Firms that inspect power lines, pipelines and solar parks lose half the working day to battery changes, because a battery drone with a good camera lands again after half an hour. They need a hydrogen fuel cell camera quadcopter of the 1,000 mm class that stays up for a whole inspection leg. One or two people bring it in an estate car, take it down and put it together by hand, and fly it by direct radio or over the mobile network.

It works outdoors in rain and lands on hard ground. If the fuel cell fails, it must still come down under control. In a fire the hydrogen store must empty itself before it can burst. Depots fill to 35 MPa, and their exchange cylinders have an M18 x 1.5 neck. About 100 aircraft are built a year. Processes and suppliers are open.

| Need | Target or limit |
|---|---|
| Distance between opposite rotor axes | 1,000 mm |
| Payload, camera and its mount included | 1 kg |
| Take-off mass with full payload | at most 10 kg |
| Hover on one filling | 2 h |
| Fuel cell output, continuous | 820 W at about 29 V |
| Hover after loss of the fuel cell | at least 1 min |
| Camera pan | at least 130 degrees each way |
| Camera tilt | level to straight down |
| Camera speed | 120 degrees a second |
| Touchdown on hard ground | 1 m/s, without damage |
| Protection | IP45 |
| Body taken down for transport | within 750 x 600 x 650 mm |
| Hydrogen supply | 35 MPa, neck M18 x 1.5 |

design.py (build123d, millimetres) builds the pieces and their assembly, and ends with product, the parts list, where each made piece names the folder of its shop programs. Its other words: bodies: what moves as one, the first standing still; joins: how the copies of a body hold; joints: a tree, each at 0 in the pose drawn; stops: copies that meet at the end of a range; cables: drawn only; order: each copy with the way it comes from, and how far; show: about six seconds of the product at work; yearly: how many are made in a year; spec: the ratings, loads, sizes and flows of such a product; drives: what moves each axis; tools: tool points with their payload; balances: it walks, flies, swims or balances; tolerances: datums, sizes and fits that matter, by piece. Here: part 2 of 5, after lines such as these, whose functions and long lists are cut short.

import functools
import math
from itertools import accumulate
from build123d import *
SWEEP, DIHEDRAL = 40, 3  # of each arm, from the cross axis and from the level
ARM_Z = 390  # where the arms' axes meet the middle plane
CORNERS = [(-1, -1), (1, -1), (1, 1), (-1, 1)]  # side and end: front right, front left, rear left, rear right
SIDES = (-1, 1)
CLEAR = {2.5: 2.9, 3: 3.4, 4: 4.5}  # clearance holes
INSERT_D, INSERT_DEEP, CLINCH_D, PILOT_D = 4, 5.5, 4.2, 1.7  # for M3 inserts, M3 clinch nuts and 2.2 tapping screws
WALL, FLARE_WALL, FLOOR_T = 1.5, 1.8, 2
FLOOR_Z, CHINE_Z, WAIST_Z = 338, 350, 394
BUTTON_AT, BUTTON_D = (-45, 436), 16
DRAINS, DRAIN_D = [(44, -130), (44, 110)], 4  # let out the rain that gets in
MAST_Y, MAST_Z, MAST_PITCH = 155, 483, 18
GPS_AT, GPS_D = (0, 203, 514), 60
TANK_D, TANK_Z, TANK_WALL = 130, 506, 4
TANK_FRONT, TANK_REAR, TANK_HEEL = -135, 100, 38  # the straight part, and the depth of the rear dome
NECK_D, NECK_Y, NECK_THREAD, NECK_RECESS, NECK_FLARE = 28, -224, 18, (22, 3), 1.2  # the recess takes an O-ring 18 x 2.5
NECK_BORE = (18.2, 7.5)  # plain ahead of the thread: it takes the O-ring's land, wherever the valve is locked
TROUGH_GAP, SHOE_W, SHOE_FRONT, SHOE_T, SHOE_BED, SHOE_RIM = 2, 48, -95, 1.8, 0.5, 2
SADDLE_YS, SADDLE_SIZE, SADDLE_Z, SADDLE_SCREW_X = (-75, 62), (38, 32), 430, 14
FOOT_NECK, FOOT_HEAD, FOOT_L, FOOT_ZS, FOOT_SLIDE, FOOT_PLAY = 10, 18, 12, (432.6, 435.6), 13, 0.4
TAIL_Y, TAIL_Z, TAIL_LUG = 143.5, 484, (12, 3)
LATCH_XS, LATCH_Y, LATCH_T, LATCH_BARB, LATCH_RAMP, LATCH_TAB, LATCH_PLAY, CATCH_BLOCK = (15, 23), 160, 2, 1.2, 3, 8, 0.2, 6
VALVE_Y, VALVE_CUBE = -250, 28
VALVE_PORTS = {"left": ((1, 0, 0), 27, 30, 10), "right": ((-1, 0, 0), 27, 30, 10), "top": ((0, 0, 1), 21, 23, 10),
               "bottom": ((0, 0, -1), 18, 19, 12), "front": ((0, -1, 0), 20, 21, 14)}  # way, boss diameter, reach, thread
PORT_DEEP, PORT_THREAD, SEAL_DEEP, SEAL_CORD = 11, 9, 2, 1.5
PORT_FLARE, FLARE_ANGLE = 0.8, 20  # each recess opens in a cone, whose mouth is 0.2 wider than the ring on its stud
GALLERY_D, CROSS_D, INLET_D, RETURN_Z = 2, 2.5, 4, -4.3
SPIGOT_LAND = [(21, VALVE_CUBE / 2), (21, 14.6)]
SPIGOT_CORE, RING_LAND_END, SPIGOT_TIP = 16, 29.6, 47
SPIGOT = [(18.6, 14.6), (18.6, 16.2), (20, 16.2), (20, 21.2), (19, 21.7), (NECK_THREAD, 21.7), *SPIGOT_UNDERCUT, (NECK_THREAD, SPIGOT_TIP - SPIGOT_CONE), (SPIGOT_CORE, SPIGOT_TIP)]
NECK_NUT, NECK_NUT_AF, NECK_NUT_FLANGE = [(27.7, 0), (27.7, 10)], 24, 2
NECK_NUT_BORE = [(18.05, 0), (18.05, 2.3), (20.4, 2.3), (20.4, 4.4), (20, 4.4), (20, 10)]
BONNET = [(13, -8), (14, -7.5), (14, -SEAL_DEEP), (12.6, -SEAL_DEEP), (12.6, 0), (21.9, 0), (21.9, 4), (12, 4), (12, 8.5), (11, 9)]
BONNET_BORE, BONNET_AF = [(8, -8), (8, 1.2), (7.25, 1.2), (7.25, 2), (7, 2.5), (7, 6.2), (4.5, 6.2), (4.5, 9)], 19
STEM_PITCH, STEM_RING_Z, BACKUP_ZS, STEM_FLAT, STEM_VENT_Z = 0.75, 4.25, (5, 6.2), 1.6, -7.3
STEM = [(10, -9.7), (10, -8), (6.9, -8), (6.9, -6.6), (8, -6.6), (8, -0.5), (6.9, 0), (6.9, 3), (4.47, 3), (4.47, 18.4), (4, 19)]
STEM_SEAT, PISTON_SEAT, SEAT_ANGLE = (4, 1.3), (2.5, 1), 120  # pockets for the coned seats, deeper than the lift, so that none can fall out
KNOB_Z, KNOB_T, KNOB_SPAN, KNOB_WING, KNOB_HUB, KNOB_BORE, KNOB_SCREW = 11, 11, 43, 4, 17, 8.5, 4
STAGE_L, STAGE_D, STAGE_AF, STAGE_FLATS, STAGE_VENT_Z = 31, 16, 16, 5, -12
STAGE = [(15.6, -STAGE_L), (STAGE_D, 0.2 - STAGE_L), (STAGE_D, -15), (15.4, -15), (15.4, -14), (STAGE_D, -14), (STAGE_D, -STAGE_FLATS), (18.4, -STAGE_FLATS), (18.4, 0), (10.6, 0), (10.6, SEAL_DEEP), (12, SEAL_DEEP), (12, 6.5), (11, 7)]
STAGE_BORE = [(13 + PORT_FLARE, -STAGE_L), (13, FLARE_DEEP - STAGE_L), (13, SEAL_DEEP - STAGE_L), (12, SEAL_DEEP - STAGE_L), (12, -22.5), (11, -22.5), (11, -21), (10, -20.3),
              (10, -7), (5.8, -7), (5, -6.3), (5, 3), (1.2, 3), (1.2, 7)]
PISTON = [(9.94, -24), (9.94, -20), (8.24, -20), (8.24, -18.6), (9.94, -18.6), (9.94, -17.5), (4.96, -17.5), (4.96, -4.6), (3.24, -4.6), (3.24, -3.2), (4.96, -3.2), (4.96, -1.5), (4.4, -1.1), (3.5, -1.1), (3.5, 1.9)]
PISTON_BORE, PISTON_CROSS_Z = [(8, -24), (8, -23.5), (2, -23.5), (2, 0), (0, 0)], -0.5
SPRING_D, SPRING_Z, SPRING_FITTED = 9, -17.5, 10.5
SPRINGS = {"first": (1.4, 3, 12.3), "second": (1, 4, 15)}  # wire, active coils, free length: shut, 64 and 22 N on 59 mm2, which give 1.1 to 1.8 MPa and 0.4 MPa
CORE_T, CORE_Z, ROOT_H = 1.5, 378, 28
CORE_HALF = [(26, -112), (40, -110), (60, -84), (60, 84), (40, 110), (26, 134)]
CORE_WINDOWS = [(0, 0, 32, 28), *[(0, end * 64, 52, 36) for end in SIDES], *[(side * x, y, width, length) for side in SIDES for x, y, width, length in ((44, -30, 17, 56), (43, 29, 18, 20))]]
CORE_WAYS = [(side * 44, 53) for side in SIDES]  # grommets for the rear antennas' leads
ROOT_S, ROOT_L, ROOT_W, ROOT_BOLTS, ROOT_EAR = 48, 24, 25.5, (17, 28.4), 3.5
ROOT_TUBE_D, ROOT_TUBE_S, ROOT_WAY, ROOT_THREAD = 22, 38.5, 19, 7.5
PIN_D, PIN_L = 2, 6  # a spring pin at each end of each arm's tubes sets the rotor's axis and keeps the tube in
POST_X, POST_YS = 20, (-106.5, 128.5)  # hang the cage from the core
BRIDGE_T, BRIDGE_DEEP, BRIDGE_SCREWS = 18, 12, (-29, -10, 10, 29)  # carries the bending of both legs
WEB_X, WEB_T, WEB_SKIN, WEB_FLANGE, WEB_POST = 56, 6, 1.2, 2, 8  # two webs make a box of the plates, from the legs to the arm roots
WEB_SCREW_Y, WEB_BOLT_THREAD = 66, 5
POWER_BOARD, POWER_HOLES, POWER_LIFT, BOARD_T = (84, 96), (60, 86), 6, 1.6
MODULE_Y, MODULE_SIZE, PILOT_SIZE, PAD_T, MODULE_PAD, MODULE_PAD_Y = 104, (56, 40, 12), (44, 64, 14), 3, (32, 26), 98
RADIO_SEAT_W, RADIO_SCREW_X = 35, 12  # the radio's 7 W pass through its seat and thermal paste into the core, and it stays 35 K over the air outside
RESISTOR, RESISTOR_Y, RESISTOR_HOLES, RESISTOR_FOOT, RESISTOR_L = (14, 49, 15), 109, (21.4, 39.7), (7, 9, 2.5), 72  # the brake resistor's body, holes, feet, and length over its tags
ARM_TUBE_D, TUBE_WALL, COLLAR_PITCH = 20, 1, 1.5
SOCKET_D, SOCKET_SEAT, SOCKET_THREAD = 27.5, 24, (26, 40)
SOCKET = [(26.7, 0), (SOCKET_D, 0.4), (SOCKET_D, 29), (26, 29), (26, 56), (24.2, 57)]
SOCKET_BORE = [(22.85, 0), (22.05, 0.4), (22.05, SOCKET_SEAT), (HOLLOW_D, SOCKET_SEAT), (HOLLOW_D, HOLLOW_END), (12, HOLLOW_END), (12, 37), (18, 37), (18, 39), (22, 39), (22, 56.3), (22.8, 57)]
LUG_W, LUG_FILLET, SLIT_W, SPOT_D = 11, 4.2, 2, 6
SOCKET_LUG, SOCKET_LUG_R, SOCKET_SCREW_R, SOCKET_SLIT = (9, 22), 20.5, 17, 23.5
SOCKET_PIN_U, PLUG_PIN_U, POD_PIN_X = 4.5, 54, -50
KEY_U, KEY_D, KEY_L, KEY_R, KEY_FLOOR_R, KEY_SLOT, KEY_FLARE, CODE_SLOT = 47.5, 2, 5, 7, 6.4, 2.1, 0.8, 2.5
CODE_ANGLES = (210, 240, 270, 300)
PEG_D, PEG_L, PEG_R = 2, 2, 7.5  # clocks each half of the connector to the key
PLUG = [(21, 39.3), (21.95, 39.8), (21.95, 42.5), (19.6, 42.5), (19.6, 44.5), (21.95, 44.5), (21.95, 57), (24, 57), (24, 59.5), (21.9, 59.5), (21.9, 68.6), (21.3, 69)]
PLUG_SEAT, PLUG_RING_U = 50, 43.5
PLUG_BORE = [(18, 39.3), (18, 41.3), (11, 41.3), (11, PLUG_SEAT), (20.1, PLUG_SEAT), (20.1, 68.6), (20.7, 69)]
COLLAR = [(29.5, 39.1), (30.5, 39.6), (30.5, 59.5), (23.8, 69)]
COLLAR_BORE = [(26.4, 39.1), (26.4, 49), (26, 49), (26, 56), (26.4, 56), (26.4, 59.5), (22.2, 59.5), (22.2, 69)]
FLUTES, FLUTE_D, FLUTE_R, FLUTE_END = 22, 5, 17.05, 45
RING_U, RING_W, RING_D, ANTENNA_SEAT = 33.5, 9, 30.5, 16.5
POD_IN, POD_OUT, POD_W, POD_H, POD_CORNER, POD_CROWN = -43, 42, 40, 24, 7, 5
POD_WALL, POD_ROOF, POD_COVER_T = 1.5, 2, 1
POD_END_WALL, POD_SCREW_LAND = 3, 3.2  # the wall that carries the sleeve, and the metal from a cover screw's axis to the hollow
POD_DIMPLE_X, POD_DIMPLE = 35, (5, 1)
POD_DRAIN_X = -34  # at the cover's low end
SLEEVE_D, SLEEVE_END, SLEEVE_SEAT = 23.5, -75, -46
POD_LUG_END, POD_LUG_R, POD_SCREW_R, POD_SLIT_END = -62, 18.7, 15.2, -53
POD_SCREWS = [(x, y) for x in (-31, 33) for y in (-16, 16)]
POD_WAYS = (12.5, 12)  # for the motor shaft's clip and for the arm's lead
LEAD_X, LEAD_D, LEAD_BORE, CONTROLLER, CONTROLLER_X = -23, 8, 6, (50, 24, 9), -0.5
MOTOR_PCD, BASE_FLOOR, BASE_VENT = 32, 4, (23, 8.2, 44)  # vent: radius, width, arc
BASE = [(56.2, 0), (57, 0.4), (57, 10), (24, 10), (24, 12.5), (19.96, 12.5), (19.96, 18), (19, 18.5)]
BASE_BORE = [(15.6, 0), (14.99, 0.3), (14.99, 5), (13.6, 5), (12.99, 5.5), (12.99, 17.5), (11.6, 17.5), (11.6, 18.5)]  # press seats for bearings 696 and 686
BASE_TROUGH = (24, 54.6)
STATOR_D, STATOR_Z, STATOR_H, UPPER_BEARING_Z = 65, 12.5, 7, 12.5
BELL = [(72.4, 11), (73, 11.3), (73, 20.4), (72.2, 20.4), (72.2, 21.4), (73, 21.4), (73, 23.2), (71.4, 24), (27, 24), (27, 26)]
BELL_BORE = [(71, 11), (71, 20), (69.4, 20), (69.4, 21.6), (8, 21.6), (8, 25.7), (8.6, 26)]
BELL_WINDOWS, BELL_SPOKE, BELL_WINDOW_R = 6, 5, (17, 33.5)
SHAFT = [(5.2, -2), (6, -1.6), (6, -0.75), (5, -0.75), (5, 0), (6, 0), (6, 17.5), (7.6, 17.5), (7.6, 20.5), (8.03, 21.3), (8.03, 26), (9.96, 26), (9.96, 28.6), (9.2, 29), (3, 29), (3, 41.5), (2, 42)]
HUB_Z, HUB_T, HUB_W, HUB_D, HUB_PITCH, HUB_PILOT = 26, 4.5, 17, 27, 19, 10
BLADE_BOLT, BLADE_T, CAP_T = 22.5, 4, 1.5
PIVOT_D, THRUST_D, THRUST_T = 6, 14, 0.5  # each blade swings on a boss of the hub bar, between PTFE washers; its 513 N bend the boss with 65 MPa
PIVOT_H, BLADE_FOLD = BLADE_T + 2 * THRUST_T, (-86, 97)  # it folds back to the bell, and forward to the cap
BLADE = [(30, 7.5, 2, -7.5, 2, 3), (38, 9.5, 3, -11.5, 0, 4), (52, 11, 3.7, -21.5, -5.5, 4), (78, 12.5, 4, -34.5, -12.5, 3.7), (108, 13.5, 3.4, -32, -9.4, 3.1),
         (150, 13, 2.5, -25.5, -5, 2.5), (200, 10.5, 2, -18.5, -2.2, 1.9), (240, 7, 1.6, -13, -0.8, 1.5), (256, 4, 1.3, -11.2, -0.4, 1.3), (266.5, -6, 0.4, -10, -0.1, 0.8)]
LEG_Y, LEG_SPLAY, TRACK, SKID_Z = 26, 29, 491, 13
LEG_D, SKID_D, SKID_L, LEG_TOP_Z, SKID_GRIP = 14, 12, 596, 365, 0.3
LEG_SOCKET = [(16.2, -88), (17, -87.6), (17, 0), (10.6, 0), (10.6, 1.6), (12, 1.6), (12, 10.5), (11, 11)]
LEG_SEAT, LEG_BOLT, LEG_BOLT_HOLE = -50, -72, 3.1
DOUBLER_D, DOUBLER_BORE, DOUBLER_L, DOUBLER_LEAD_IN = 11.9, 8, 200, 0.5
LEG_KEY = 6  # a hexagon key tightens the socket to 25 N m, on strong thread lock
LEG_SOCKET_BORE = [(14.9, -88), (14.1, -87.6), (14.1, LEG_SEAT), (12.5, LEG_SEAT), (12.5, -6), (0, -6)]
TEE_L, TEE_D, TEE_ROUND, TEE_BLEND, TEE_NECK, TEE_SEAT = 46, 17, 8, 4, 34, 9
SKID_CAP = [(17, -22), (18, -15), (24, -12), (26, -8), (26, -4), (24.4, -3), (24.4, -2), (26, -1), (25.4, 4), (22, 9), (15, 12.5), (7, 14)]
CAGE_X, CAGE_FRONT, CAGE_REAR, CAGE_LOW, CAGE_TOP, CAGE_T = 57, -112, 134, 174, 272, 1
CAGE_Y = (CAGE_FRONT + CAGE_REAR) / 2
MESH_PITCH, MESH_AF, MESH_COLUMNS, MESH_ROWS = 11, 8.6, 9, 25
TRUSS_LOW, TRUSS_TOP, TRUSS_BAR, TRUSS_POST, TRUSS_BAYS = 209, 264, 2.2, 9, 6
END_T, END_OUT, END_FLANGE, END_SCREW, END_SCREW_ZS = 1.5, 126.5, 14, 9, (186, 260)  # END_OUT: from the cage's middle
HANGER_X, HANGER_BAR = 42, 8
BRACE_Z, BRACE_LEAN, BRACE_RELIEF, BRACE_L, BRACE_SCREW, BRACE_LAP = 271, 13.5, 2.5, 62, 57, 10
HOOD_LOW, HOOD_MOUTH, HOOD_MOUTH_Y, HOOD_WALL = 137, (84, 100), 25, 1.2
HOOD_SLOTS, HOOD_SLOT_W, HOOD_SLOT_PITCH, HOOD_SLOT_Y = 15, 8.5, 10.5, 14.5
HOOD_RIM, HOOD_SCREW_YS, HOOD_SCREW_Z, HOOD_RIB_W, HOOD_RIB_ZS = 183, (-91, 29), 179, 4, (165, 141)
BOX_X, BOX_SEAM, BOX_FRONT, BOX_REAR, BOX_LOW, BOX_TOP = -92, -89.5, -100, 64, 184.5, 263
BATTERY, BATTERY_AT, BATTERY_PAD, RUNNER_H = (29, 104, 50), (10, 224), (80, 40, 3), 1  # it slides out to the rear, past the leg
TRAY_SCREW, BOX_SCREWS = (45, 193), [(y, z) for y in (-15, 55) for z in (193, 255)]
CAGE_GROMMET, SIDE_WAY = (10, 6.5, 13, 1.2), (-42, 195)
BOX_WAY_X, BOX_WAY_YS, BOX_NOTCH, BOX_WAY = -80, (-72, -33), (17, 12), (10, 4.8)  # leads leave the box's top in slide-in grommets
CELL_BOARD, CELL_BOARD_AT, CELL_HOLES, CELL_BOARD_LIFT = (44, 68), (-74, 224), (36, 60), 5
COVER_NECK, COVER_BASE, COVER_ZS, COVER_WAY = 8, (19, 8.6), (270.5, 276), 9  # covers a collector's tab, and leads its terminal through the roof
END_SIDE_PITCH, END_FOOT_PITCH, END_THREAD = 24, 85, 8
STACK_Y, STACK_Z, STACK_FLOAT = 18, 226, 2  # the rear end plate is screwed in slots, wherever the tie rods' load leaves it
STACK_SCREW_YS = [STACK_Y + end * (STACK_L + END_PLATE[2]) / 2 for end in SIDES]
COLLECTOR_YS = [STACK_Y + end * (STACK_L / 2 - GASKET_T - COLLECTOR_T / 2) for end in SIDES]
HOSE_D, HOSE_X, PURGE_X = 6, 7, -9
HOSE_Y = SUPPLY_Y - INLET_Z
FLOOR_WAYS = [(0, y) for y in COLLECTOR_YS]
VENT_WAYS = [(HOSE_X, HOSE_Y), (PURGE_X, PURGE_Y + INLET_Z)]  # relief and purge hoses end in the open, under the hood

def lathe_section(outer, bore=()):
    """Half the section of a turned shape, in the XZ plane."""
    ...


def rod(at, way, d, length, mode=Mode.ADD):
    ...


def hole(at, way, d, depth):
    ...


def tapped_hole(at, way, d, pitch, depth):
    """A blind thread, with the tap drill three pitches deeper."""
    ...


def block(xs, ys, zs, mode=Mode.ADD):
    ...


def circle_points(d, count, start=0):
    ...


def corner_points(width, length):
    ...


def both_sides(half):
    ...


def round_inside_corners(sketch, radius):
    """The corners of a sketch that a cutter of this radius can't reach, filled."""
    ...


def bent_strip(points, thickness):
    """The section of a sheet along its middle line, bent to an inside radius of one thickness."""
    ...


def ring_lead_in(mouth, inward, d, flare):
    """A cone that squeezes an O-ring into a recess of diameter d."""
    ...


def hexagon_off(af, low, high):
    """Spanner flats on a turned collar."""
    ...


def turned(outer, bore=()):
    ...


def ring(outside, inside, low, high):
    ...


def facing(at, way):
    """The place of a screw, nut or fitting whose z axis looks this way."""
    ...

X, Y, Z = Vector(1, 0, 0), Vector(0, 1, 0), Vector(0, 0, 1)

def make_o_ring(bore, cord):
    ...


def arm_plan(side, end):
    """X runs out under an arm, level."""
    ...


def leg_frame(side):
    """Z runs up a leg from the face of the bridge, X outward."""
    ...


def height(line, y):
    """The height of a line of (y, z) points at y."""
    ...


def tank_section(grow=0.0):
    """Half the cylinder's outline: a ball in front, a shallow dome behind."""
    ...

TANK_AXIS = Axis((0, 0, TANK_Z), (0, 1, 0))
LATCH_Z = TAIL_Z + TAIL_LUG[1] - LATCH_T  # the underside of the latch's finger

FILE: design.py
def make_receiver_mast():
    _, y, z = GPS_AT
    with BuildPart() as mast:
        with BuildSketch(Plane.XY.offset(MAST_Z)):
            with Locations((0, MAST_Y)):
                SlotCenterToCenter(MAST_PITCH, 10)
        extrude(amount=9)
        with BuildSketch(Plane.YZ):
            Polygon((MAST_Y - 6, MAST_Z), (MAST_Y + 6, MAST_Z), (y + 6, z - 4), (y + 6, z - 1), (y - 22, z - 1), (MAST_Y - 6, MAST_Z + 11), align=None)
        extrude(amount=4.5, both=True)
        rod((0, y, z - 2), Z, 30, 2)
        hole((0, MAST_Y, MAST_Z), Z, 5, 8)
        hole((0, MAST_Y - 1, MAST_Z + 4), Vector(0, y - MAST_Y - 6, z - MAST_Z - 4), 4, 70)
        for side in SIDES:
            hole((side * MAST_PITCH / 2, MAST_Y, MAST_Z), Z, PILOT_D, 8)
    return mast.part


def make_satellite_receiver():
    with BuildPart() as puck:
        with BuildSketch(Plane.XZ):
            with Locations((0, 5)):
                Ellipse(GPS_D / 2, 7)
            Rectangle(GPS_D, 20, align=(Align.MIN, Align.MIN), mode=Mode.INTERSECT)
        revolve(axis=Axis.Z)
    return puck.part


def make_push_button():
    return turned([(BUTTON_D - 2, -18), (BUTTON_D - 2, -10), (BUTTON_D, -10), (BUTTON_D, 0), (19, 0), (18.4, 1.8), (16, 1.8), (16, 1), (14.6, 1), (14.6, 2), (12, 2.4)])


def make_grommet(size, wall):
    neck, bore, lip, thick = size
    return turned([(lip, -thick), (lip, 0), (neck, 0), (neck, wall), (lip, wall), (lip, wall + thick)], [(bore, -thick), (bore, wall + thick)])


# ---- Cylinder and valve

def make_cylinder():
    with BuildPart() as tank:
        revolve(tank_section(), TANK_AXIS)
        rod((0, NECK_Y, TANK_Z), Y, NECK_D, 30)
        fillet(tank.edges().filter_by(GeomType.CIRCLE).filter_by(lambda e: abs(e.radius - NECK_D / 2) < 0.01).sort_by(Axis.Y)[-1], 8)
        revolve(tank_section(-TANK_WALL), TANK_AXIS, mode=Mode.SUBTRACT)
        hole((0, NECK_Y, TANK_Z), Y, NECK_THREAD, 40)
        hole((0, NECK_Y, TANK_Z), Y, *NECK_BORE)
        hole((0, NECK_Y, TANK_Z), Y, *NECK_RECESS)
        ring_lead_in((0, NECK_Y, TANK_Z), Y, NECK_RECESS[0], NECK_FLARE)
    return tank.part


def shoe_shell(thick, inset, top):
    """The cylinder's body, grown by a thickness, within the shoe's outline: a band along its underside and up its rear dome."""
    with BuildSketch(Plane.XY.offset(SADDLE_Z)) as plan:
        with Locations((0, SHOE_FRONT + inset)):
            RectangleRounded(SHOE_W - 2 * inset, LATCH_Y - SHOE_FRONT, 6 - inset, align=(Align.CENTER, Align.MIN))
    with BuildPart() as shell:
        revolve(tank_section(thick), TANK_AXIS)
        extrude(plan.sketch, amount=top - inset - SADDLE_Z, mode=Mode.INTERSECT)
    return shell.part


def make_cylinder_shoe():
    width, thick = TAIL_LUG
    top, barb_y, barb_z = TAIL_Z + thick, LATCH_Y + LATCH_PLAY, LATCH_Z - LATCH_PLAY - LATCH_BARB
    shell, bed = shoe_shell(SHOE_T, 0, top), shoe_shell(SHOE_BED, SHOE_RIM, top)
    with BuildPart() as shoe:
        add(shell)
        for y in SADDLE_YS:
            along = (y + (FOOT_SLIDE - FOOT_L) / 2, y + (FOOT_SLIDE + FOOT_L) / 2)
            block((-FOOT_HEAD / 2, FOOT_HEAD / 2), along, FOOT_ZS)
            block((-FOOT_NECK / 2, FOOT_NECK / 2), along, (FOOT_ZS[1], TANK_Z - TANK_D / 2))
        block((-width / 2, width / 2), (TANK_REAR, TAIL_Y + 4.5), (TAIL_Z, top))
        hole((0, TAIL_Y, TAIL_Z), Z, CLEAR[3], thick)
        with BuildSketch(Plane.YZ.offset(LATCH_XS[0])):
            Polygon((TANK_REAR, LATCH_Z), (barb_y, LATCH_Z), (barb_y, barb_z), (barb_y + 1, barb_z), (barb_y + 1 + LATCH_RAMP, LATCH_Z),
                    (LATCH_Y + LATCH_TAB, LATCH_Z), (LATCH_Y + LATCH_TAB, top), (TANK_REAR, top), align=None)
        extrude(amount=LATCH_XS[1] - LATCH_XS[0], dir=X)
        revolve(tank_section(0.05), TANK_AXIS, mode=Mode.SUBTRACT)
        add(bed, mode=Mode.SUBTRACT)
    return shoe.part


def make_valve_body():
    """Fill, sensor and relief plug are on the cylinder's side of the seat; the return hole leads on to the regulator."""
    with BuildPart() as body:
        Box(VALVE_CUBE, VALVE_CUBE, VALVE_CUBE)
        revolve(Rot(-90, 0, 0) * lathe_section(SPIGOT_LAND + SPIGOT), Axis.Y)
        for way, boss, reach, _ in VALVE_PORTS.values():
            rod((0, 0, 0), way, boss, reach)
        for name, (way, _, reach, thread) in VALVE_PORTS.items():
            mouth, inward = Vector(way) * reach, -Vector(way)
            hole(mouth, inward, thread + 1, SEAL_DEEP)
            ring_lead_in(mouth, inward, thread + 1, PORT_FLARE)
            hole(mouth, inward, thread, PORT_THREAD)
            hole(mouth, inward, thread - 1, PORT_DEEP)
            hole(mouth, inward, CROSS_D if way[0] else GALLERY_D, reach + (RETURN_Z if name == "bottom" else 0))
        hole((0, 0, 0), Y, INLET_D, SPIGOT_TIP)
        hole((0, -VALVE_CUBE / 2, RETURN_Z), Y, GALLERY_D, VALVE_CUBE / 2 + 0.5)
    return body.part


def make_neck_nut():
    with BuildPart() as nut:
        revolve(lathe_section(NECK_NUT, NECK_NUT_BORE), Axis.Z)
        hexagon_off(NECK_NUT_AF, NECK_NUT_FLANGE, NECK_NUT[-1][1])
    return nut.part


def make_bonnet():
    with BuildPart() as bonnet:
        revolve(lathe_section(BONNET, BONNET_BORE), Axis.Z)
        hexagon_off(BONNET_AF, 0, 4)
    return bonnet.part


def make_valve_stem():
    with BuildPart() as stem:
        revolve(lathe_section(STEM), Axis.Z)
        hole((0, 0, STEM[0][1]), Z, *STEM_SEAT)
        hole((0, 0, STEM[0][1]), Z, 1, STEM_VENT_Z - STEM[0][1])  # vents the seat's back
        hole((0, 0, STEM_VENT_Z), X, 1, STEM[0][0])
        block((-4, 4), (STEM_FLAT, 4), (KNOB_Z + 1, STEM[-1][1]), Mode.SUBTRACT)
    return stem.part


def make_wing_knob():
    with BuildSketch() as outline:
        wing, waist = KNOB_SPAN / 2, KNOB_HUB / 2
        Polygon(*both_sides([(2, -waist), (waist + 1, -KNOB_WING / 2), (wing, -KNOB_WING / 2), (wing, KNOB_WING / 2), (waist + 1, KNOB_WING / 2), (2, waist)]), align=None)
        fillet([v for v in outline.vertices() if abs(v.X) > wing - 1], 1.5)
        fillet([v for v in outline.vertices() if abs(v.X) < 3], 4)
        fillet([v for v in outline.vertices() if abs(abs(v.X) - waist - 1) < 0.1], 8)
    with BuildPart() as knob:
        extrude(outline.sketch, amount=KNOB_T, dir=Z)
        hole((0, 0, 0), Z, BONNET_BORE[-1][0], KNOB_BORE)
        hole((0, 0, KNOB_BORE / 2), Y, KNOB_SCREW, KNOB_HUB)
    return knob.part

def make_regulator_stage():
    with BuildPart() as stage:
        revolve(lathe_section(STAGE, STAGE_BORE), Axis.Z)
        hexagon_off(STAGE_AF, -STAGE_FLATS, 0)
        hole((0, 0, STAGE_VENT_Z), Y, 1, 9)  # breathes the spring's room
    return stage.part


def make_regulator_piston():
    with BuildPart() as piston:
        revolve(lathe_section(PISTON, PISTON_BORE), Axis.Z)
        hole((-3, 0, PISTON_CROSS_Z), X, 1, 6)
        hole((0, 0, PISTON[-1][1]), -Z, *PISTON_SEAT)
    return piston.part


def make_seat(pocket):
    """A coned plug, pressed into its pocket, whose mouth is at z = 0."""
    d, deep = pocket
    return turned([(d + 0.09, -deep), (d + 0.09, 0), (d, 0), (0.2, (d - 0.2) / 2 / math.tan(math.radians(SEAT_ANGLE / 2)))])


def stud(d, length):
    """The outline of a port's stud, with the undercut for its O-ring."""
    return [(d, -length), (d, -SEAL_DEEP), (d - 1.4, -SEAL_DEEP), (d - 1.4, 0)]


def make_port_ring(d):
    return make_o_ring(d - SEAL_CORD, SEAL_CORD)


def make_regulator_spring(stage):
    return ring(SPRING_D, SPRING_D - 2 * SPRINGS[stage][0], 0, SPRING_FITTED)


def make_fill_coupling():
    with BuildPart() as coupling:
        revolve(lathe_section([*stud(10, 8), (19.6, 0), (19.6, 7), (14, 7), (14, 15), (10, 16), (11.5, 17), (11.5, 23), (4, 23), (4, 45), (3, 46)], [(2, -8), (2, 14), (0, 14)]), Axis.Z)
        hexagon_off(17, 0, 7)
    return coupling.part


def make_port_unit(d):
    """The relief plug and the sensor: a round head on a stud of M10 x 1."""
    with BuildPart() as unit:
        revolve(lathe_section([*stud(10, 8), (d, 0), (d, 6), (d - 2, 7)], [(3, -8), (3, 2), (0, 2)]), Axis.Z)
        with BuildSketch(Plane.XY.offset(7)):
            RegularPolygon(2.5, 6, major_radius=False)
        extrude(amount=-3, mode=Mode.SUBTRACT)
    return unit.part


def make_hose_fitting():
    return turned([(9, -16), (10, -15), (10, -3), (16, -2), (16, 0), *[(d, -z) for d, z in stud(12, 7)[::-1]]], [(HOSE_D, -16), (HOSE_D, -4), (3, -4), (3, 7)])


# ---- Core

WEB_BOLTS = [(side * WEB_X, LEG_Y) for side in SIDES]
WEB_SCREWS = corner_points(2 * WEB_X, 2 * WEB_SCREW_Y)
RADIO_SCREWS = [(side * RADIO_SCREW_X, -MODULE_PAD_Y) for side in SIDES]
RESISTOR_SCREWS = [(-end * RESISTOR_HOLES[0] / 2, RESISTOR_Y + end * RESISTOR_HOLES[1] / 2) for end in SIDES]
CORE_CLINCHES = [*corner_points(*POWER_HOLES), *RADIO_SCREWS, *RESISTOR_SCREWS]


def root_screw_points():
    return [(arm_plan(side, end) * Pos(ROOT_S + x, y, 0)).position for side, end in CORNERS for x, y in corner_points(*ROOT_BOLTS)]


def make_core_plate():
    with BuildPart() as plate:
        with BuildSketch() as outline:
            Polygon(*both_sides(CORE_HALF), align=None)
            fillet(outline.vertices(), 5)
            for x, y, width, length in CORE_WINDOWS:
                with Locations((x, y)):
                    RectangleRounded(width, length, 5, mode=Mode.SUBTRACT)
            with Locations(*[(p.X, p.Y) for p in root_screw_points()], *WEB_BOLTS, *WEB_SCREWS, *[(side * POST_X, y) for side in SIDES for y in POST_YS], *[(x, LEG_Y) for x in BRIDGE_SCREWS]):
                Circle(CLEAR[3] / 2, mode=Mode.SUBTRACT)
            with Locations(*CORE_CLINCHES):
                Circle(CLINCH_D / 2, mode=Mode.SUBTRACT)
            with Locations(*CORE_WAYS):
                Circle(CAGE_GROMMET[0] / 2, mode=Mode.SUBTRACT)
        extrude(amount=CORE_T)
    return plate.part


def make_radio_seat():
    """Lifts the radio over the roots' screws."""
    with BuildPart() as seat:
        with BuildSketch():
            with Locations((0, -MODULE_Y)):
                RectangleRounded(RADIO_SEAT_W, MODULE_SIZE[1], 3)
            with Locations(*RADIO_SCREWS):
                Circle(CLEAR[3] / 2, mode=Mode.SUBTRACT)
        extrude(amount=PAD_T)
    return seat.part


def make_core_web():
    """Its pockets open toward -x."""
    with BuildPart() as web:
        Box(WEB_T, 2 * WEB_SCREW_Y + WEB_POST, ROOT_H)
        with BuildSketch(Plane.YZ.offset(-WEB_T / 2)):
            for front, rear in ((-WEB_SCREW_Y, LEG_Y), (LEG_Y, WEB_SCREW_Y)):
                with Locations(((front + rear) / 2, 0)):
                    RectangleRounded(rear - front - WEB_POST, ROOT_H - 2 * WEB_FLANGE, 5.5)
        extrude(amount=WEB_T - WEB_SKIN, mode=Mode.SUBTRACT)
        hole((0, LEG_Y, ROOT_H / 2), -Z, CLEAR[3], ROOT_H)
        for up, end in CORNERS:
            tapped_hole((0, end * WEB_SCREW_Y, up * ROOT_H / 2), Z * -up, 3, 0.5, ROOT_THREAD)
    return web.part


ROOT_BORE_Z = ARM_Z + ROOT_S * math.tan(math.radians(DIHEDRAL)) - CORE_Z - CORE_T
ROOT_BORE = Pos(0, 0, ROOT_BORE_Z) * Rot(0, -DIHEDRAL, 0)  # x runs along the tube
ROOT_PIN_S = ROOT_S / math.cos(math.radians(DIHEDRAL))
ROOT_PIN_R, ROOT_MOUTH = ROOT_H - ROOT_BORE_Z - 0.3, ROOT_L / 2 - 0.9  # the pin's head, and where the lead-in begins


def make_arm_root():
    with BuildPart() as root:
        with BuildSketch():
            RectangleRounded(ROOT_L, ROOT_BOLTS[1] + 2 * ROOT_EAR, ROOT_EAR)
            with GridLocations(1, ROOT_W + 18, 1, 2):
                SlotOverall(18, 9, rotation=90, mode=Mode.SUBTRACT)
        extrude(amount=ROOT_H)
        seat, d = ROOT_TUBE_S - ROOT_PIN_S, ROOT_TUBE_D + 0.1
        bore = lathe_section([(ROOT_WAY, -ROOT_L), (ROOT_WAY, seat), (d, seat), (d, ROOT_MOUTH), (d + 4, ROOT_MOUTH + 2)])
        revolve(ROOT_BORE * Rot(0, 90, 0) * bore, Axis.X.located(ROOT_BORE), mode=Mode.SUBTRACT)
        with Locations(ROOT_BORE):
            hole((0, 0, 0), Z, PIN_D, ROOT_H)
        for x, y in corner_points(*ROOT_BOLTS):
            tapped_hole((x, y, 0), Z, 3, 0.5, ROOT_THREAD)
            tapped_hole((x, y, ROOT_H), -Z, 3, 0.5, ROOT_THREAD)
    return root.part


BRIDGE_SEATS = [Pos(0, -LEG_Y, -CORE_Z) * leg_frame(side) for side in SIDES]


def make_leg_bridge():
    outer, inner = [(BRIDGE_SEATS[1] * Pos(x, 0, 0)).position for x in (9.5, -9.5)]
    with BuildSketch() as outline:
        Polygon(*both_sides([(inner.X - 12, -BRIDGE_DEEP), (inner.X, inner.Z), (outer.X, outer.Z), (WEB_X + 4.5, 0)]), align=None)
    with BuildPart() as bridge:
        extrude(Plane.XZ * round_inside_corners(outline, 8), amount=BRIDGE_T / 2, both=True)
        with Locations(*BRIDGE_SEATS):
            hole((0, 0, 0), Z, 12, 25)
        for x in BRIDGE_SCREWS:
            tapped_hole((x, 0, 0), -Z, 3, 0.5, ROOT_THREAD)
        for x, _ in WEB_BOLTS:
            tapped_hole((x, 0, 0), -Z, 3, 0.5, WEB_BOLT_THREAD)
    return bridge.part


# ---- Arms

def lug_section(d, reach):
    """A sleeve with its clamp lug toward +x."""
    with BuildSketch() as outline:
        Circle(d / 2)
        Rectangle(reach, LUG_W, align=(Align.MIN, Align.CENTER))
    return round_inside_corners(outline, LUG_FILLET)


def clamp_screw_hole(x, z):
    hole((x, LUG_W / 2, z), Y, SPOT_D, 10)
    hole((x, 0, z), Y, CLEAR[3], LUG_W)
    hole((x, 0, z), -Y, 3, LUG_W)


def key_slot():
    """Seen from the lug: across the socket, and along it."""
    end, half = SOCKET[-1][1], KEY_SLOT / 2
    with BuildSketch() as slot:
        with Locations((0, end)):
            SlotCenterToCenter(2 * (end - KEY_U + 0.3), KEY_SLOT, rotation=90)
        Polygon(*both_sides([(half, end - 2), (half + KEY_FLARE, end), (half + KEY_FLARE, end + 2 * KEY_SLOT)]), align=None)
        split(bisect_by=Plane.XZ.offset(-end - 2 * KEY_SLOT), keep=Keep.TOP)
    return slot.sketch


def make_arm_socket(code_angle):
    low, high = SOCKET_LUG
    with BuildPart() as socket:
        revolve(lathe_section(SOCKET), Axis.Z)
        extrude(Plane.XY.offset(low) * lug_section(SOCKET_D, SOCKET_LUG_R), amount=high - low, dir=Z)
        revolve(lathe_section(SOCKET_BORE), Axis.Z, mode=Mode.SUBTRACT)
        with BuildSketch(Plane.YZ.offset(8)):
            SlotOverall(2 * SOCKET_SLIT, SLIT_W, rotation=90)
            add(key_slot())
        extrude(amount=SOCKET_LUG_R, mode=Mode.SUBTRACT)
        with Locations(Rot(0, 0, code_angle)):
            block((0, SOCKET_D), (-CODE_SLOT / 2, CODE_SLOT / 2), (KEY_U - KEY_D / 2 - 0.3, SOCKET[-1][1]), Mode.SUBTRACT)
        clamp_screw_hole(SOCKET_SCREW_R, (low + high) / 2)
        hole((0, 0, RING_U), X, 6, SOCKET_D)  # M6 x 0.75 for the antenna's stud
        hole((0, 0, SOCKET_PIN_U), Y, PIN_D, SOCKET_D)
        hole((-PEG_R, 0, SOCKET_BORE[6][1]), -Z, PEG_D + 0.1, PEG_L + 0.5)
    return socket.part


def make_arm_plug():
    """All four code holes are drilled; each arm has a pin in one of them."""
    with BuildPart() as plug:
        revolve(lathe_section(PLUG, PLUG_BORE), Axis.Z)
        with Locations(*[Rot(0, 0, angle) for angle in (0, *CODE_ANGLES)]):
            hole((KEY_FLOOR_R, 0, KEY_U), X, KEY_D, KEY_L)
        hole((0, 0, PLUG_PIN_U), Y, PIN_D, ARM_TUBE_D)
        hole((-PEG_R, 0, PLUG_BORE[1][1]), Z, PEG_D + 0.1, PEG_L + 0.5)
    return plug.part


def make_collar():
    with BuildPart() as collar:
        revolve(lathe_section(COLLAR, COLLAR_BORE), Axis.Z)
        with BuildSketch(Plane.XY.offset(FLUTE_END)):
            with PolarLocations(FLUTE_R, FLUTES):
                Circle(FLUTE_D / 2)
        extrude(amount=COLLAR[-1][1] - FLUTE_END, mode=Mode.SUBTRACT)
    return collar.part


def make_antenna_ring():
    with BuildPart() as band:
        Cylinder(RING_D / 2, RING_W - 0.2)
        with PolarLocations(RING_D / 2, 9, start_angle=36, angular_range=324):
            Box(1.8, 2.4, RING_W, mode=Mode.SUBTRACT)
        block((0, ANTENNA_SEAT), (-5, 5), (0.1 - RING_W / 2, RING_W / 2 - 0.1))
        Cylinder(13.1, RING_W, mode=Mode.SUBTRACT)
        hole((0, 0, 0), X, 6.2, RING_D)
    return band.part


def make_arm_connectors():
    """The fixed and the free half: two power pins and two signal pins. Mating presses each flange on its shoulder."""
    with BuildPart() as fixed:
        revolve(lathe_section([(17.9, 37), (17.9, 39), (9, 39), (9, 44)]), Axis.Z)
        rod((-PEG_R, 0, 37), -Z, PEG_D, PEG_L)
    with BuildPart() as free:
        revolve(lathe_section([(17.9, 39.3), (17.9, 41.3), (10.9, 41.3), (10.9, PLUG_SEAT)], [(9.1, 39.3), (9.1, 44.1), (0, 44.1)]), Axis.Z)
        rod((-PEG_R, 0, 41.3), Z, PEG_D, PEG_L)
    return fixed.part, free.part


def pod_plan(inset=0.0):
    half, inner, outer = POD_W / 2 - inset, POD_IN + inset, POD_OUT - inset
    corner = POD_CORNER - 0.6 * inset
    with BuildSketch() as plan:
        with BuildLine():
            Polyline((outer - POD_CROWN, half), (inner + corner, half), (inner, half - corner), (inner, corner - half), (inner + corner, -half), (outer - POD_CROWN, -half))
            ThreePointArc((outer - POD_CROWN, -half), (outer, 0), (outer - POD_CROWN, half))
        make_face()
    return plan.sketch


def make_motor_pod():
    (inner_x, _), (outer_x, screw_y) = POD_SCREWS[0], POD_SCREWS[-1]
    with BuildSketch() as pocket:
        with Locations((inner_x + POD_SCREW_LAND, 0)):
            Rectangle(outer_x - inner_x - 2 * POD_SCREW_LAND, POD_W - 2 * POD_WALL, align=(Align.MIN, Align.CENTER))
        with Locations((POD_IN + POD_END_WALL, 0)):
            Rectangle(POD_OUT - POD_IN - 2 * POD_END_WALL, 2 * (screw_y - POD_SCREW_LAND), align=(Align.MIN, Align.CENTER))
        fillet(pocket.vertices(), 2.8)
    with BuildPart() as pod:
        extrude(pod_plan(), amount=POD_H / 2, both=True)
        extrude(Plane((SLEEVE_END, 0, 0), x_dir=-Z, z_dir=X) * lug_section(SLEEVE_D, POD_LUG_R), amount=POD_IN - SLEEVE_END, dir=X)
        block((POD_LUG_END, POD_IN), (-POD_W, POD_W), (-POD_H / 2, -POD_H), Mode.SUBTRACT)
        extrude(Pos(0, 0, -POD_H / 2) * pocket.sketch, amount=POD_H - POD_ROOF, mode=Mode.SUBTRACT)
        with Locations(Plane((0, 0, 0), x_dir=-Z, z_dir=X).location):
            hole((0, 0, SLEEVE_END), Z, ARM_TUBE_D + 0.05, SLEEVE_SEAT - SLEEVE_END)
            hole((0, 0, SLEEVE_SEAT), Z, POD_WAYS[1], 12)
        with BuildSketch(Plane.XY.offset(-8)):
            with Locations((SLEEVE_END, 0)):
                SlotOverall(2 * (POD_SLIT_END - SLEEVE_END), SLIT_W)
        extrude(amount=-POD_LUG_R, mode=Mode.SUBTRACT)
        clamp_screw_hole((SLEEVE_END + POD_LUG_END) / 2, -POD_SCREW_R)
        hole((POD_PIN_X, 0, 0), Y, PIN_D, SLEEVE_D)
        for (x, y), d in [*[(p, CLEAR[3]) for p in circle_points(MOTOR_PCD, 4, 45)], ((0, 0), POD_WAYS[0]), ((LEAD_X, 0), LEAD_D)]:
            hole((x, y, 0), Z, d, POD_H)
        hole((POD_DIMPLE_X, 0, POD_H / 2), -Z, *POD_DIMPLE)
        for x, y in POD_SCREWS:
            tapped_hole((x, y, -POD_H / 2), Z, 2.5, 0.45, 6)
    return pod.part


def make_pod_cover():
    with BuildPart() as cover:
        with BuildSketch():
            add(pod_plan(0.8))
            with Locations(*POD_SCREWS):
                Circle(CLEAR[2.5] / 2, mode=Mode.SUBTRACT)
            with Locations((POD_DRAIN_X, 0)):
                Circle(DRAIN_D / 2, mode=Mode.SUBTRACT)
        extrude(amount=POD_COVER_T)
    return cover.part


def make_bush(hole_d, bore, length):
    """A rubber bush for a lead, pressed into a hole whose mouth is at z = 0."""
    return turned([(hole_d + 0.1, -length), (hole_d + 0.1, 0), (hole_d + 2, 0), (hole_d + 2, 0.8)], [(bore, -length), (bore, 0.8)])


# ---- Rotor motors and propellers

def make_motor_base():
    r, width, arc = BASE_VENT
    with BuildPart() as base:
        revolve(lathe_section(BASE, BASE_BORE), Axis.Z)
        with BuildSketch(Plane.XY.offset(BASE_FLOOR)):
            Circle(BASE_TROUGH[1] / 2)
            Circle(BASE_TROUGH[0] / 2, mode=Mode.SUBTRACT)
        extrude(amount=STATOR_Z, mode=Mode.SUBTRACT)
        with BuildSketch():
            for k in range(4):
                SlotArc(Edge.make_circle(r, start_angle=90 * k - arc / 2, end_angle=90 * k + arc / 2), width)
            with PolarLocations(MOTOR_PCD / 2, 4, 45):
                Circle(1.5)
        extrude(amount=BASE_FLOOR, mode=Mode.SUBTRACT)
    return base.part


def make_stator(d, bore, high, teeth, coil, spokes=0):
    """The laminated core and its winding. coil: inner radius, width and overhang."""
    inner, width, overhang = coil
    with BuildSketch() as lamination:
        Circle(d / 2)
        Circle(d / 2 - 1, mode=Mode.SUBTRACT)
        with PolarLocations(d / 2, teeth, 180 / teeth):
            Rectangle(4, 1.4, mode=Mode.SUBTRACT)
        with PolarLocations(0, teeth):
            Rectangle(d / 2 - 0.5, 0.45 * width, align=(Align.MIN, Align.CENTER))
        Circle(inner - 0.2)
        Circle(bore / 2, mode=Mode.SUBTRACT)
        if spokes:
            with PolarLocations((inner + bore / 2) / 2, spokes):
                Circle((inner - bore / 2) / 2 - 2.2, mode=Mode.SUBTRACT)
    with BuildPart() as core:
        extrude(lamination.sketch, amount=high)
    with BuildPart() as winding:
        with Locations((0, 0, high / 2)):
            with PolarLocations(inner, teeth):
                Box(d / 2 - 1.4 - inner, width, high + 2 * overhang, align=(Align.MIN, Align.CENTER, Align.CENTER))
                Box(d / 2 - 1.4 - inner, 0.45 * width, high, align=(Align.MIN, Align.CENTER, Align.CENTER), mode=Mode.SUBTRACT)
        with BuildSketch(Plane.XY.offset(0.2 - overhang)):
            Circle(inner + 1.6)
            Circle(inner + 0.4, mode=Mode.SUBTRACT)
        extrude(amount=overhang - 0.4)  # the links from coil to coil
    return core.part, winding.part


def make_magnet_ring(d, bore, high, poles):
    with BuildPart() as rotor:
        with BuildSketch():
            Circle(d / 2)
            Circle(bore / 2, mode=Mode.SUBTRACT)
            with PolarLocations(bore / 2, poles):
                Rectangle(0.6 * (d - bore), 1.2, mode=Mode.SUBTRACT)
        extrude(amount=high)
    return rotor.part


def make_motor_bell():
    with BuildSketch() as windows:
        Circle(BELL_WINDOW_R[1])
        Circle(BELL_WINDOW_R[0], mode=Mode.SUBTRACT)
        with PolarLocations(0, BELL_WINDOWS):
            Rectangle(BELL_WINDOW_R[1] + 1, BELL_SPOKE, align=(Align.MIN, Align.CENTER), mode=Mode.SUBTRACT)
        fillet(windows.vertices(), 3.2)
    with BuildPart() as bell:
        revolve(lathe_section(BELL, BELL_BORE), Axis.Z)
        extrude(windows.sketch, amount=HUB_Z, mode=Mode.SUBTRACT)
        for x, y in circle_points(HUB_PITCH, 2):
            hole((x, y, 0), Z, 3, HUB_Z)
    return bell.part


def make_motor_shaft():
    return turned(SHAFT)


PIVOTS = circle_points(2 * BLADE_BOLT, 2, 90)


def make_hub_bar():
    with BuildSketch() as outline:
        SlotCenterToCenter(2 * BLADE_BOLT, HUB_W, rotation=90)
        Circle(HUB_D / 2)
    with BuildPart() as bar:
        extrude(round_inside_corners(outline, 6), amount=HUB_T, dir=Z)
        for x, y in PIVOTS:
            rod((x, y, HUB_T), Z, PIVOT_D, PIVOT_H)
        for (x, y), d in [((0, 0), HUB_PILOT), *[(p, CLEAR[3]) for p in circle_points(HUB_PITCH, 2)], *[(p, 3) for p in PIVOTS]]:
            hole((x, y, 0), Z, d, HUB_T + PIVOT_H)
    return bar.part


def make_hub_cap():
    with BuildPart() as cap:
        with BuildSketch():
            SlotCenterToCenter(2 * BLADE_BOLT, HUB_W, rotation=90)
            with GridLocations(1, BLADE_BOLT, 1, 3):
                Circle(CLEAR[3] / 2, mode=Mode.SUBTRACT)
        extrude(amount=CAP_T)
    return cap.part


def aerofoil(r, lead_y, lead_z, trail_y, trail_z, thick, hand):
    lead, trail = Vector(r, hand * lead_y, lead_z), Vector(r, hand * trail_y, trail_z)
    shape = [(1, 0.06), (0.7, 0.52), (0.35, 0.8), (0.1, 0.56), (0, 0), (0.1, -0.24), (0.35, -0.2), (0.7, -0.06), (1, -0.06)]  # along the chord, and in thicknesses
    points = [lead + (trail - lead) * along + Z * (up * thick) for along, up in shape]
    return Wire([Edge.make_spline(points, parameters=[0, 3, 6.5, 9, 10.3, 11.5, 14, 17.5, 20.5]), Edge.make_line(points[-1], points[0])])


def make_blade(hand):
    """hand: 1 turns anticlockwise, seen from above."""
    with BuildPart() as blade:
        add(Solid.make_loft([aerofoil(*row, hand) for row in BLADE]))
        block((0, BLADE_BOLT + HUB_W / 2 + 0.3), (-HUB_D, HUB_D), (BLADE_T - 0.2, 2 * BLADE_T), Mode.SUBTRACT)
        with BuildSketch():
            with Locations((BLADE_BOLT + 1.5, 0)):
                SlotCenterToCenter(3, HUB_W)
        extrude(amount=BLADE_T)
        hole((BLADE_BOLT, 0, 0), Z, PIVOT_D + 0.1, BLADE_T)
    return blade.part


# ---- Landing gear

def make_leg_socket():
    with BuildPart() as socket:
        revolve(lathe_section(LEG_SOCKET, LEG_SOCKET_BORE), Axis.Z)
        hole((-10, 0, LEG_BOLT), X, LEG_BOLT_HOLE, 20)
        with BuildSketch():
            RegularPolygon(LEG_KEY / 2, 6, major_radius=False)
        extrude(amount=LEG_SOCKET[-1][1], both=True, mode=Mode.SUBTRACT)
    return socket.part


def make_leg_doubler():
    """Its top lies flush with the leg's."""
    with BuildPart() as doubler:
        rod((0, 0, 0), -Z, DOUBLER_D, DOUBLER_L)
        chamfer(doubler.faces().sort_by(Axis.Z)[0].edges(), DOUBLER_LEAD_IN)
        hole((0, 0, 0), -Z, DOUBLER_BORE, DOUBLER_L)
        hole((-DOUBLER_D, 0, LEG_BOLT - LEG_SEAT), X, LEG_BOLT_HOLE, 2 * DOUBLER_D)
    return doubler.part


def tee_outline(run_out=0.0):
    """Along the skid, and up the leg."""
    with BuildSketch() as outline:
        Rectangle(TEE_L + 2 * run_out, TEE_D)
        Rectangle(TEE_D, TEE_NECK + run_out, align=(Align.CENTER, Align.MIN))
    return round_inside_corners(outline, TEE_BLEND)


def make_skid_tee():
    with BuildPart() as tee:
        extrude(Plane.YZ * tee_outline(), amount=TEE_D / 2, both=True)
        sides = [edge for edge in tee.edges() if abs(edge.center().X) > TEE_D / 2 - 0.1]
        fillet([edge for edge in sides if abs(edge.center().Y) < TEE_L / 2 - 0.1 and edge.center().Z < TEE_NECK - 0.1], TEE_ROUND)
        hole((0, -TEE_L / 2, 0), Y, SKID_D + 0.2, TEE_L)
        hole((0, 0, TEE_SEAT), Z, LEG_D + 0.2, TEE_NECK)
    return tee.part


def make_skid_cap():
    return turned(SKID_CAP, [(SKID_D - SKID_GRIP, SKID_CAP[0][1]), (SKID_D - SKID_GRIP, 0), (0, 0)])


# ---- Cage, boom and side box

def mesh_points():
    rise = MESH_PITCH * math.cos(math.radians(30))
    points = [((k - (MESH_COLUMNS - 1 - row % 2) / 2) * MESH_PITCH, CAGE_Y + (row - MESH_ROWS // 2) * rise) for row in range(MESH_ROWS) for k in range(MESH_COLUMNS - row % 2)]
    ways = [(HOSE_X, HOSE_Y), FLOOR_WAYS[0], *[(0, COLLECTOR_YS[1] + end * STACK_FLOAT) for end in SIDES]]
    return [p for p in points if all(math.dist(p, way) > MESH_PITCH + 0.5 for way in ways)]

def truss_triangles():
    """Eight openings between the crossed bars of each bay, four in its lower half and four in its upper."""
    first, last = STACK_SCREW_YS[0] + TRUSS_POST / 2, STACK_SCREW_YS[1] - TRUSS_POST / 2
    edges = [first + (last - first) * k / TRUSS_BAYS for k in range(TRUSS_BAYS + 1)]
    bays = [(CAGE_FRONT + 10, first - TRUSS_POST), *zip(edges, edges[1:]), (last + TRUSS_POST, CAGE_REAR - 9)]
    middle = (TRUSS_LOW + TRUSS_TOP) / 2
    for y0, y1 in bays:
        for z0, z1 in ((TRUSS_LOW, middle), (middle, TRUSS_TOP)):
            corners, centre = [(y0, z0), (y1, z0), (y1, z1), (y0, z1)], ((y0 + y1) / 2, (z0 + z1) / 2)
            for a, b in zip(corners, corners[1:] + corners[:1]):
                points, sides = (a, b, centre), (math.dist(b, centre), math.dist(a, centre), math.dist(a, b))
                heart = sum((Vector(*p) * s for p, s in zip(points, sides)), Vector()) / sum(sides)
                inradius = (y1 - y0) * (z1 - z0) / 2 / sum(sides)
                yield [heart + (Vector(*p) - heart) * (1 - TRUSS_BAR / 2 / inradius) for p in points]


END_SCREWS = [(CAGE_Y + end * (END_OUT - END_SCREW), z) for end in SIDES for z in END_SCREW_ZS]
CAGE_NUTS = [(side, y, z) for side in SIDES for y, z in [*END_SCREWS, *[(y, HOOD_SCREW_Z) for y in HOOD_SCREW_YS]]] + [(-1, *TRAY_SCREW)]
STACK_SCREWS = [(y, STACK_Z + up * END_SIDE_PITCH / 2) for y in STACK_SCREW_YS for up in SIDES]


def stack_holes(points, d=CLEAR[3]):
    """Round at the stack's front and slotted at its rear; the sketch's x runs along the stack."""
    with BuildSketch() as holes:
        with Locations(*[p for p in points if p[0] < STACK_Y]):
            Circle(d / 2)
        with Locations(*[p for p in points if p[0] > STACK_Y]):
            SlotCenterToCenter(2 * STACK_FLOAT, d)
    return holes.sketch


def roof_ways():
    """For the hose's grommet and for the terminals, of which the rear one floats with its end plate."""
    terminals = Rot(0, 0, 90) * stack_holes([(y, 0) for y in COLLECTOR_YS], COVER_WAY)
    with BuildSketch() as ways:
        add(terminals)
        with Locations((HOSE_X, HOSE_Y)):
            Circle(CAGE_GROMMET[0] / 2)
    return ways.sketch


def make_cage():
    x, z = CAGE_X - CAGE_T / 2, CAGE_TOP - CAGE_T / 2
    with BuildSketch(Plane.XY.offset(CAGE_TOP)) as mesh:
        with Locations(*mesh_points()):
            RegularPolygon(MESH_AF / 2, 6, major_radius=False, rotation=30)
        add(roof_ways())
    with BuildSketch(Plane.YZ.offset(-CAGE_X - 1)) as truss:
        add([Face(Wire.make_polygon(points)) for points in truss_triangles()])
        add(stack_holes(STACK_SCREWS))
    openings = [*extrude(mesh.sketch, amount=-2 * CAGE_T).solids(), *extrude(truss.sketch, amount=2 * CAGE_X + 2, dir=X).solids()]
    with BuildPart() as cage:
        extrude(Plane.XZ.offset(-CAGE_FRONT) * bent_strip(both_sides([(x, CAGE_LOW), (x, z)]), CAGE_T), amount=CAGE_REAR - CAGE_FRONT, dir=Y)
        with Locations(*[facing((0, y, z), X * side) for side, y, z in CAGE_NUTS]):
            hole((0, 0, 0), Z, CLINCH_D, CAGE_X)
        hole((0, *SIDE_WAY), -X, CAGE_GROMMET[0], CAGE_X)
        add(openings, mode=Mode.SUBTRACT, clean=False)
    return cage.part


HANGER_KNEE, HANGER_TOP, FLANGE_TOP = FLOOR_Z - 10, FLOOR_Z - 2 * END_T, BRACE_Z - BRACE_RELIEF
BRACE_W = END_FLANGE - 2 * END_T
# The inner face of each brace, from its knee: y runs up the brace, z looks out
BRACES = [Plane((side * CAGE_X, END_OUT - END_FLANGE + BRACE_W / 2, BRACE_Z), x_dir=Y * side, z_dir=(X * side).rotate(Axis.Y, -side * BRACE_LEAN)) for side in SIDES]
EAR_TOP = (FLOOR_Z - BRACE_Z) / math.cos(math.radians(BRACE_LEAN))  # up the brace, to the foot's upper face
FOOT_X = CAGE_X - EAR_TOP * math.sin(math.radians(BRACE_LEAN)) - 2 * END_T * math.tan(math.radians(45 - BRACE_LEAN / 2))  # where the ears' bends begin


def hanger_outline():
    """Rises from the cage's end to the fuselage, with a window for hose and harness."""
    flat = CAGE_X - END_T
    with BuildSketch() as outline:
        Polygon(*both_sides([(flat, FLANGE_TOP), (flat, CAGE_TOP), (HANGER_X, HANGER_KNEE), (FOOT_X, HANGER_TOP - END_T), (FOOT_X, HANGER_TOP)]), align=None)
        with BuildSketch(mode=Mode.SUBTRACT) as window:
            Polygon(*both_sides([(flat - HANGER_BAR - 0.7, CAGE_TOP + 3), (HANGER_X - HANGER_BAR, HANGER_KNEE)]), align=None)
            fillet(window.vertices(), 4)
    return outline.sketch


def make_cage_end():
    """The rear one, about the cage's middle; the front one is the same, turned round."""
    def beside_brace(up, out):
        point = BRACES[1].from_local_coords((0, up, out))
        return point.X, point.Z

    x, y, top, rim = CAGE_X + END_T / 2, END_OUT - END_T / 2, FLOOR_Z - END_T / 2, Plane.XZ.offset(END_FLANGE - END_OUT)
    knee, corner = [END_T / 2 * math.tan(math.radians(angle / 2)) for angle in (BRACE_LEAN, 90 - BRACE_LEAN)]
    brace = rim * bent_strip([(x, FLANGE_TOP), beside_brace(-knee, END_T / 2), beside_brace(BRACE_L, END_T / 2)], END_T)
    ears = rim * bent_strip(both_sides([beside_brace(BRACE_L - BRACE_LAP, -END_T / 2), beside_brace(EAR_TOP - corner, -END_T / 2)]), END_T)
    with BuildPart() as end:
        extrude(Plane.XY.offset(CAGE_LOW) * bent_strip(both_sides([(x, END_OUT - END_FLANGE), (x, y)]), END_T), amount=FLANGE_TOP - CAGE_LOW, dir=Z)
        extrude(Plane.XZ.offset(-END_OUT) * hanger_outline(), amount=END_T, dir=-Y)
        extrude(Plane.YZ * bent_strip([(y, HANGER_KNEE), (y, top), (END_OUT - END_FLANGE, top)], END_T), amount=FOOT_X, both=True)
        for strip in (ears, brace, brace.mirror(Plane.YZ)):
            extrude(strip, amount=BRACE_W, dir=Y)
        with Locations(*BRACES):
            hole((0, BRACE_SCREW, -END_T), Z, CLEAR[3], 2 * END_T)
        for side in SIDES:
            hole((side * POST_X, END_OUT - END_SCREW, FLOOR_Z), -Z, CLEAR[3], END_T)
            for z in END_SCREW_ZS:
                hole((0, END_OUT - END_SCREW, z), X * side, CLEAR[3], CAGE_X + END_T)
    return end.part


def make_hood():
    """Leads the fans' air out downward."""
    width, length = 2 * (CAGE_X + END_T), CAGE_REAR - CAGE_FRONT + 4
    with BuildPart() as hood:
        for inset, mode in ((0, Mode.ADD), (HOOD_WALL, Mode.SUBTRACT)):
            with BuildSketch(Plane.XY.offset(CAGE_LOW - 2.2)):
                with Locations((0, CAGE_Y)):
                    RectangleRounded(width - 2.4 * inset, length - 7 * inset, 3)
            with BuildSketch(Plane.XY.offset(HOOD_LOW + inset)):
                with Locations((0, HOOD_MOUTH_Y)):
                    RectangleRounded(HOOD_MOUTH[0] - inset, HOOD_MOUTH[1] - inset, 3)
            loft(mode=mode)
        with BuildSketch(Plane.XY.offset(CAGE_LOW - 2.2)):
            with Locations((0, CAGE_Y)):
                RectangleRounded(width, length, 3)
                RectangleRounded(width - 6, length - 12, 3, mode=Mode.SUBTRACT)
        extrude(amount=2.2)
        with BuildSketch(Plane.XY.offset(HOOD_LOW)):
            with Locations((0, HOOD_SLOT_Y)):
                with GridLocations(1, HOOD_SLOT_PITCH, 1, HOOD_SLOTS):
                    SlotOverall(HOOD_MOUTH[0] - 8, HOOD_SLOT_W)
            with Locations(*VENT_WAYS):
                Circle(HOSE_D / 2 + 0.5)
        extrude(amount=CAGE_LOW - HOOD_LOW - 4, mode=Mode.SUBTRACT)
        rim, brim = END_OUT - END_FLANGE - 0.5, CAGE_LOW - 2.2
        for y, z in zip(HOOD_SCREW_YS, HOOD_RIB_ZS):
            x = height([(HOOD_LOW, HOOD_MOUTH[0] / 2), (brim, width / 2)], z)
            with BuildSketch(Plane.XZ.offset(-y)):
                Polygon((x - 0.5, z), (x + 1.5, z), (CAGE_X + 3, brim), (CAGE_X + 3, CAGE_LOW), (width / 2 - 0.5, CAGE_LOW), (width / 2 - 0.5, brim), align=None)
                mirror(about=Plane.YZ)
            extrude(amount=HOOD_RIB_W / 2, both=True)
        for side in SIDES:
            block((side * CAGE_X, side * width / 2), (CAGE_Y - rim, CAGE_Y + rim), (CAGE_LOW, HOOD_RIM))
            for y in HOOD_SCREW_YS:
                block((side * CAGE_X, side * (CAGE_X + 3)), (y - 7, y + 7), (CAGE_LOW, HOOD_RIM + 1))
                hole((side * CAGE_X, y, HOOD_SCREW_Z), X * side, CLEAR[3], 3)
    return hood.part


TRAY_X = -CAGE_X - WALL
CELL_BOARD_SCREWS = [(CELL_BOARD_AT[0] + y, CELL_BOARD_AT[1] + z) for y, z in corner_points(*CELL_HOLES)]


def box_shell():
    with BuildPart() as shell:
        block((BOX_X, -CAGE_X), (BOX_FRONT, BOX_REAR), (BOX_LOW, BOX_TOP))
        fillet(shell.faces().sort_by(Axis.X)[0].edges(), 2)
        block((BOX_X + WALL, TRAY_X), (BOX_FRONT + WALL, BOX_REAR - WALL), (BOX_LOW + WALL, BOX_TOP - WALL), Mode.SUBTRACT)
    return shell.part


def make_side_tray():
    """Floor and three walls of the side box; carries the battery and the fuel cell board."""
    shell, rear = box_shell(), BOX_REAR - WALL - 0.2
    (_, length, high), (middle_y, middle_z) = BATTERY, BATTERY_AT
    front = middle_y - length / 2 - 0.2
    with BuildPart() as tray:
        add(shell)
        block((BOX_SEAM, -CAGE_X), (BOX_FRONT, rear), (BOX_LOW, BOX_TOP), Mode.INTERSECT)
        for y, z in ((BOX_FRONT + 14, BOX_TOP + 0.8), (BOX_FRONT + 2, BOX_TOP + 0.4), (BOX_FRONT - 0.6, BOX_TOP - 8)):
            rod((BOX_SEAM, y, z), X, 3.6, -CAGE_X - BOX_SEAM - 2)  # grip ribs
        for up in SIDES:  # the battery's guides and runners, and its stop
            edge, runner = middle_z + up * (high / 2 + 0.3), middle_z + up * high / 3
            block((TRAY_X, TRAY_X - 10), (front + 16, rear), (edge, edge + up * WALL))
            block((TRAY_X, TRAY_X - RUNNER_H), (front, rear), (runner - 1.5, runner + 1.5))
        block((TRAY_X, TRAY_X - 10), (front - WALL, front), (middle_z - 0.4 * high, middle_z + 0.4 * high))
        for y, z in BOX_SCREWS:
            rod((TRAY_X, y, z), -X, 2 * INSERT_D, TRAY_X - BOX_X - WALL)
            hole((BOX_X + WALL, y, z), X, INSERT_D, INSERT_DEEP)
        for y, z in CELL_BOARD_SCREWS:
            rod((TRAY_X, y, z), -X, 5.5, CELL_BOARD_LIFT)
            hole((TRAY_X - CELL_BOARD_LIFT, y, z), X, PILOT_D, CELL_BOARD_LIFT + 0.6)
        for y, z in [TRAY_SCREW, *STACK_SCREWS[:2]]:
            hole((-CAGE_X, y, z), -X, CLEAR[3], WALL)
        hole((-CAGE_X, *SIDE_WAY), -X, CAGE_GROMMET[2] + 1, WALL)
        with BuildSketch(Plane.XY.offset(BOX_TOP)):
            with Locations(*[(BOX_SEAM, y) for y in BOX_WAY_YS]):
                SlotOverall(2 * BOX_NOTCH[0], BOX_NOTCH[1])
        extrude(amount=-WALL, mode=Mode.SUBTRACT)
        hole((BOX_WAY_X, CELL_BOARD_AT[0], BOX_LOW), Z, DRAIN_D, WALL)
    return tray.part


def make_side_box_lid():
    """The box's outer face and rear wall. It lifts 4 off its bosses and slides back between box and leg."""
    shell = box_shell()
    with BuildPart() as lid:
        add(shell)
        block((BOX_SEAM, -CAGE_X), (BOX_FRONT, BOX_REAR - WALL), (BOX_LOW, BOX_TOP), Mode.SUBTRACT)
        for y, z in BOX_SCREWS:
            hole((BOX_X, y, z), X, CLEAR[3], WALL)
    return lid.part


def make_box_grommet():
    """Its origin is at the notch's open end, on the box's top."""
    length, width = BOX_NOTCH
    with BuildPart() as grommet:
        for grow, low, thick, start in ((2, -WALL - 1, 1, 2), (0, -WALL, WALL, 0), (2, 0, 1, 0)):
            with BuildSketch(Plane.XY.offset(low)):
                SlotOverall(2 * (length + grow), width + 2 * grow)
                split(bisect_by=Plane.YZ.offset(start), keep=Keep.TOP)
                with Locations((BOX_WAY_X - BOX_SEAM, 0)):
                    SlotOverall(*BOX_WAY, mode=Mode.SUBTRACT)
            extrude(amount=thick)
    return grommet.part


BATTERY_X, BATTERY_TOP = TRAY_X - RUNNER_H, BATTERY_AT[1] + BATTERY[2] / 2
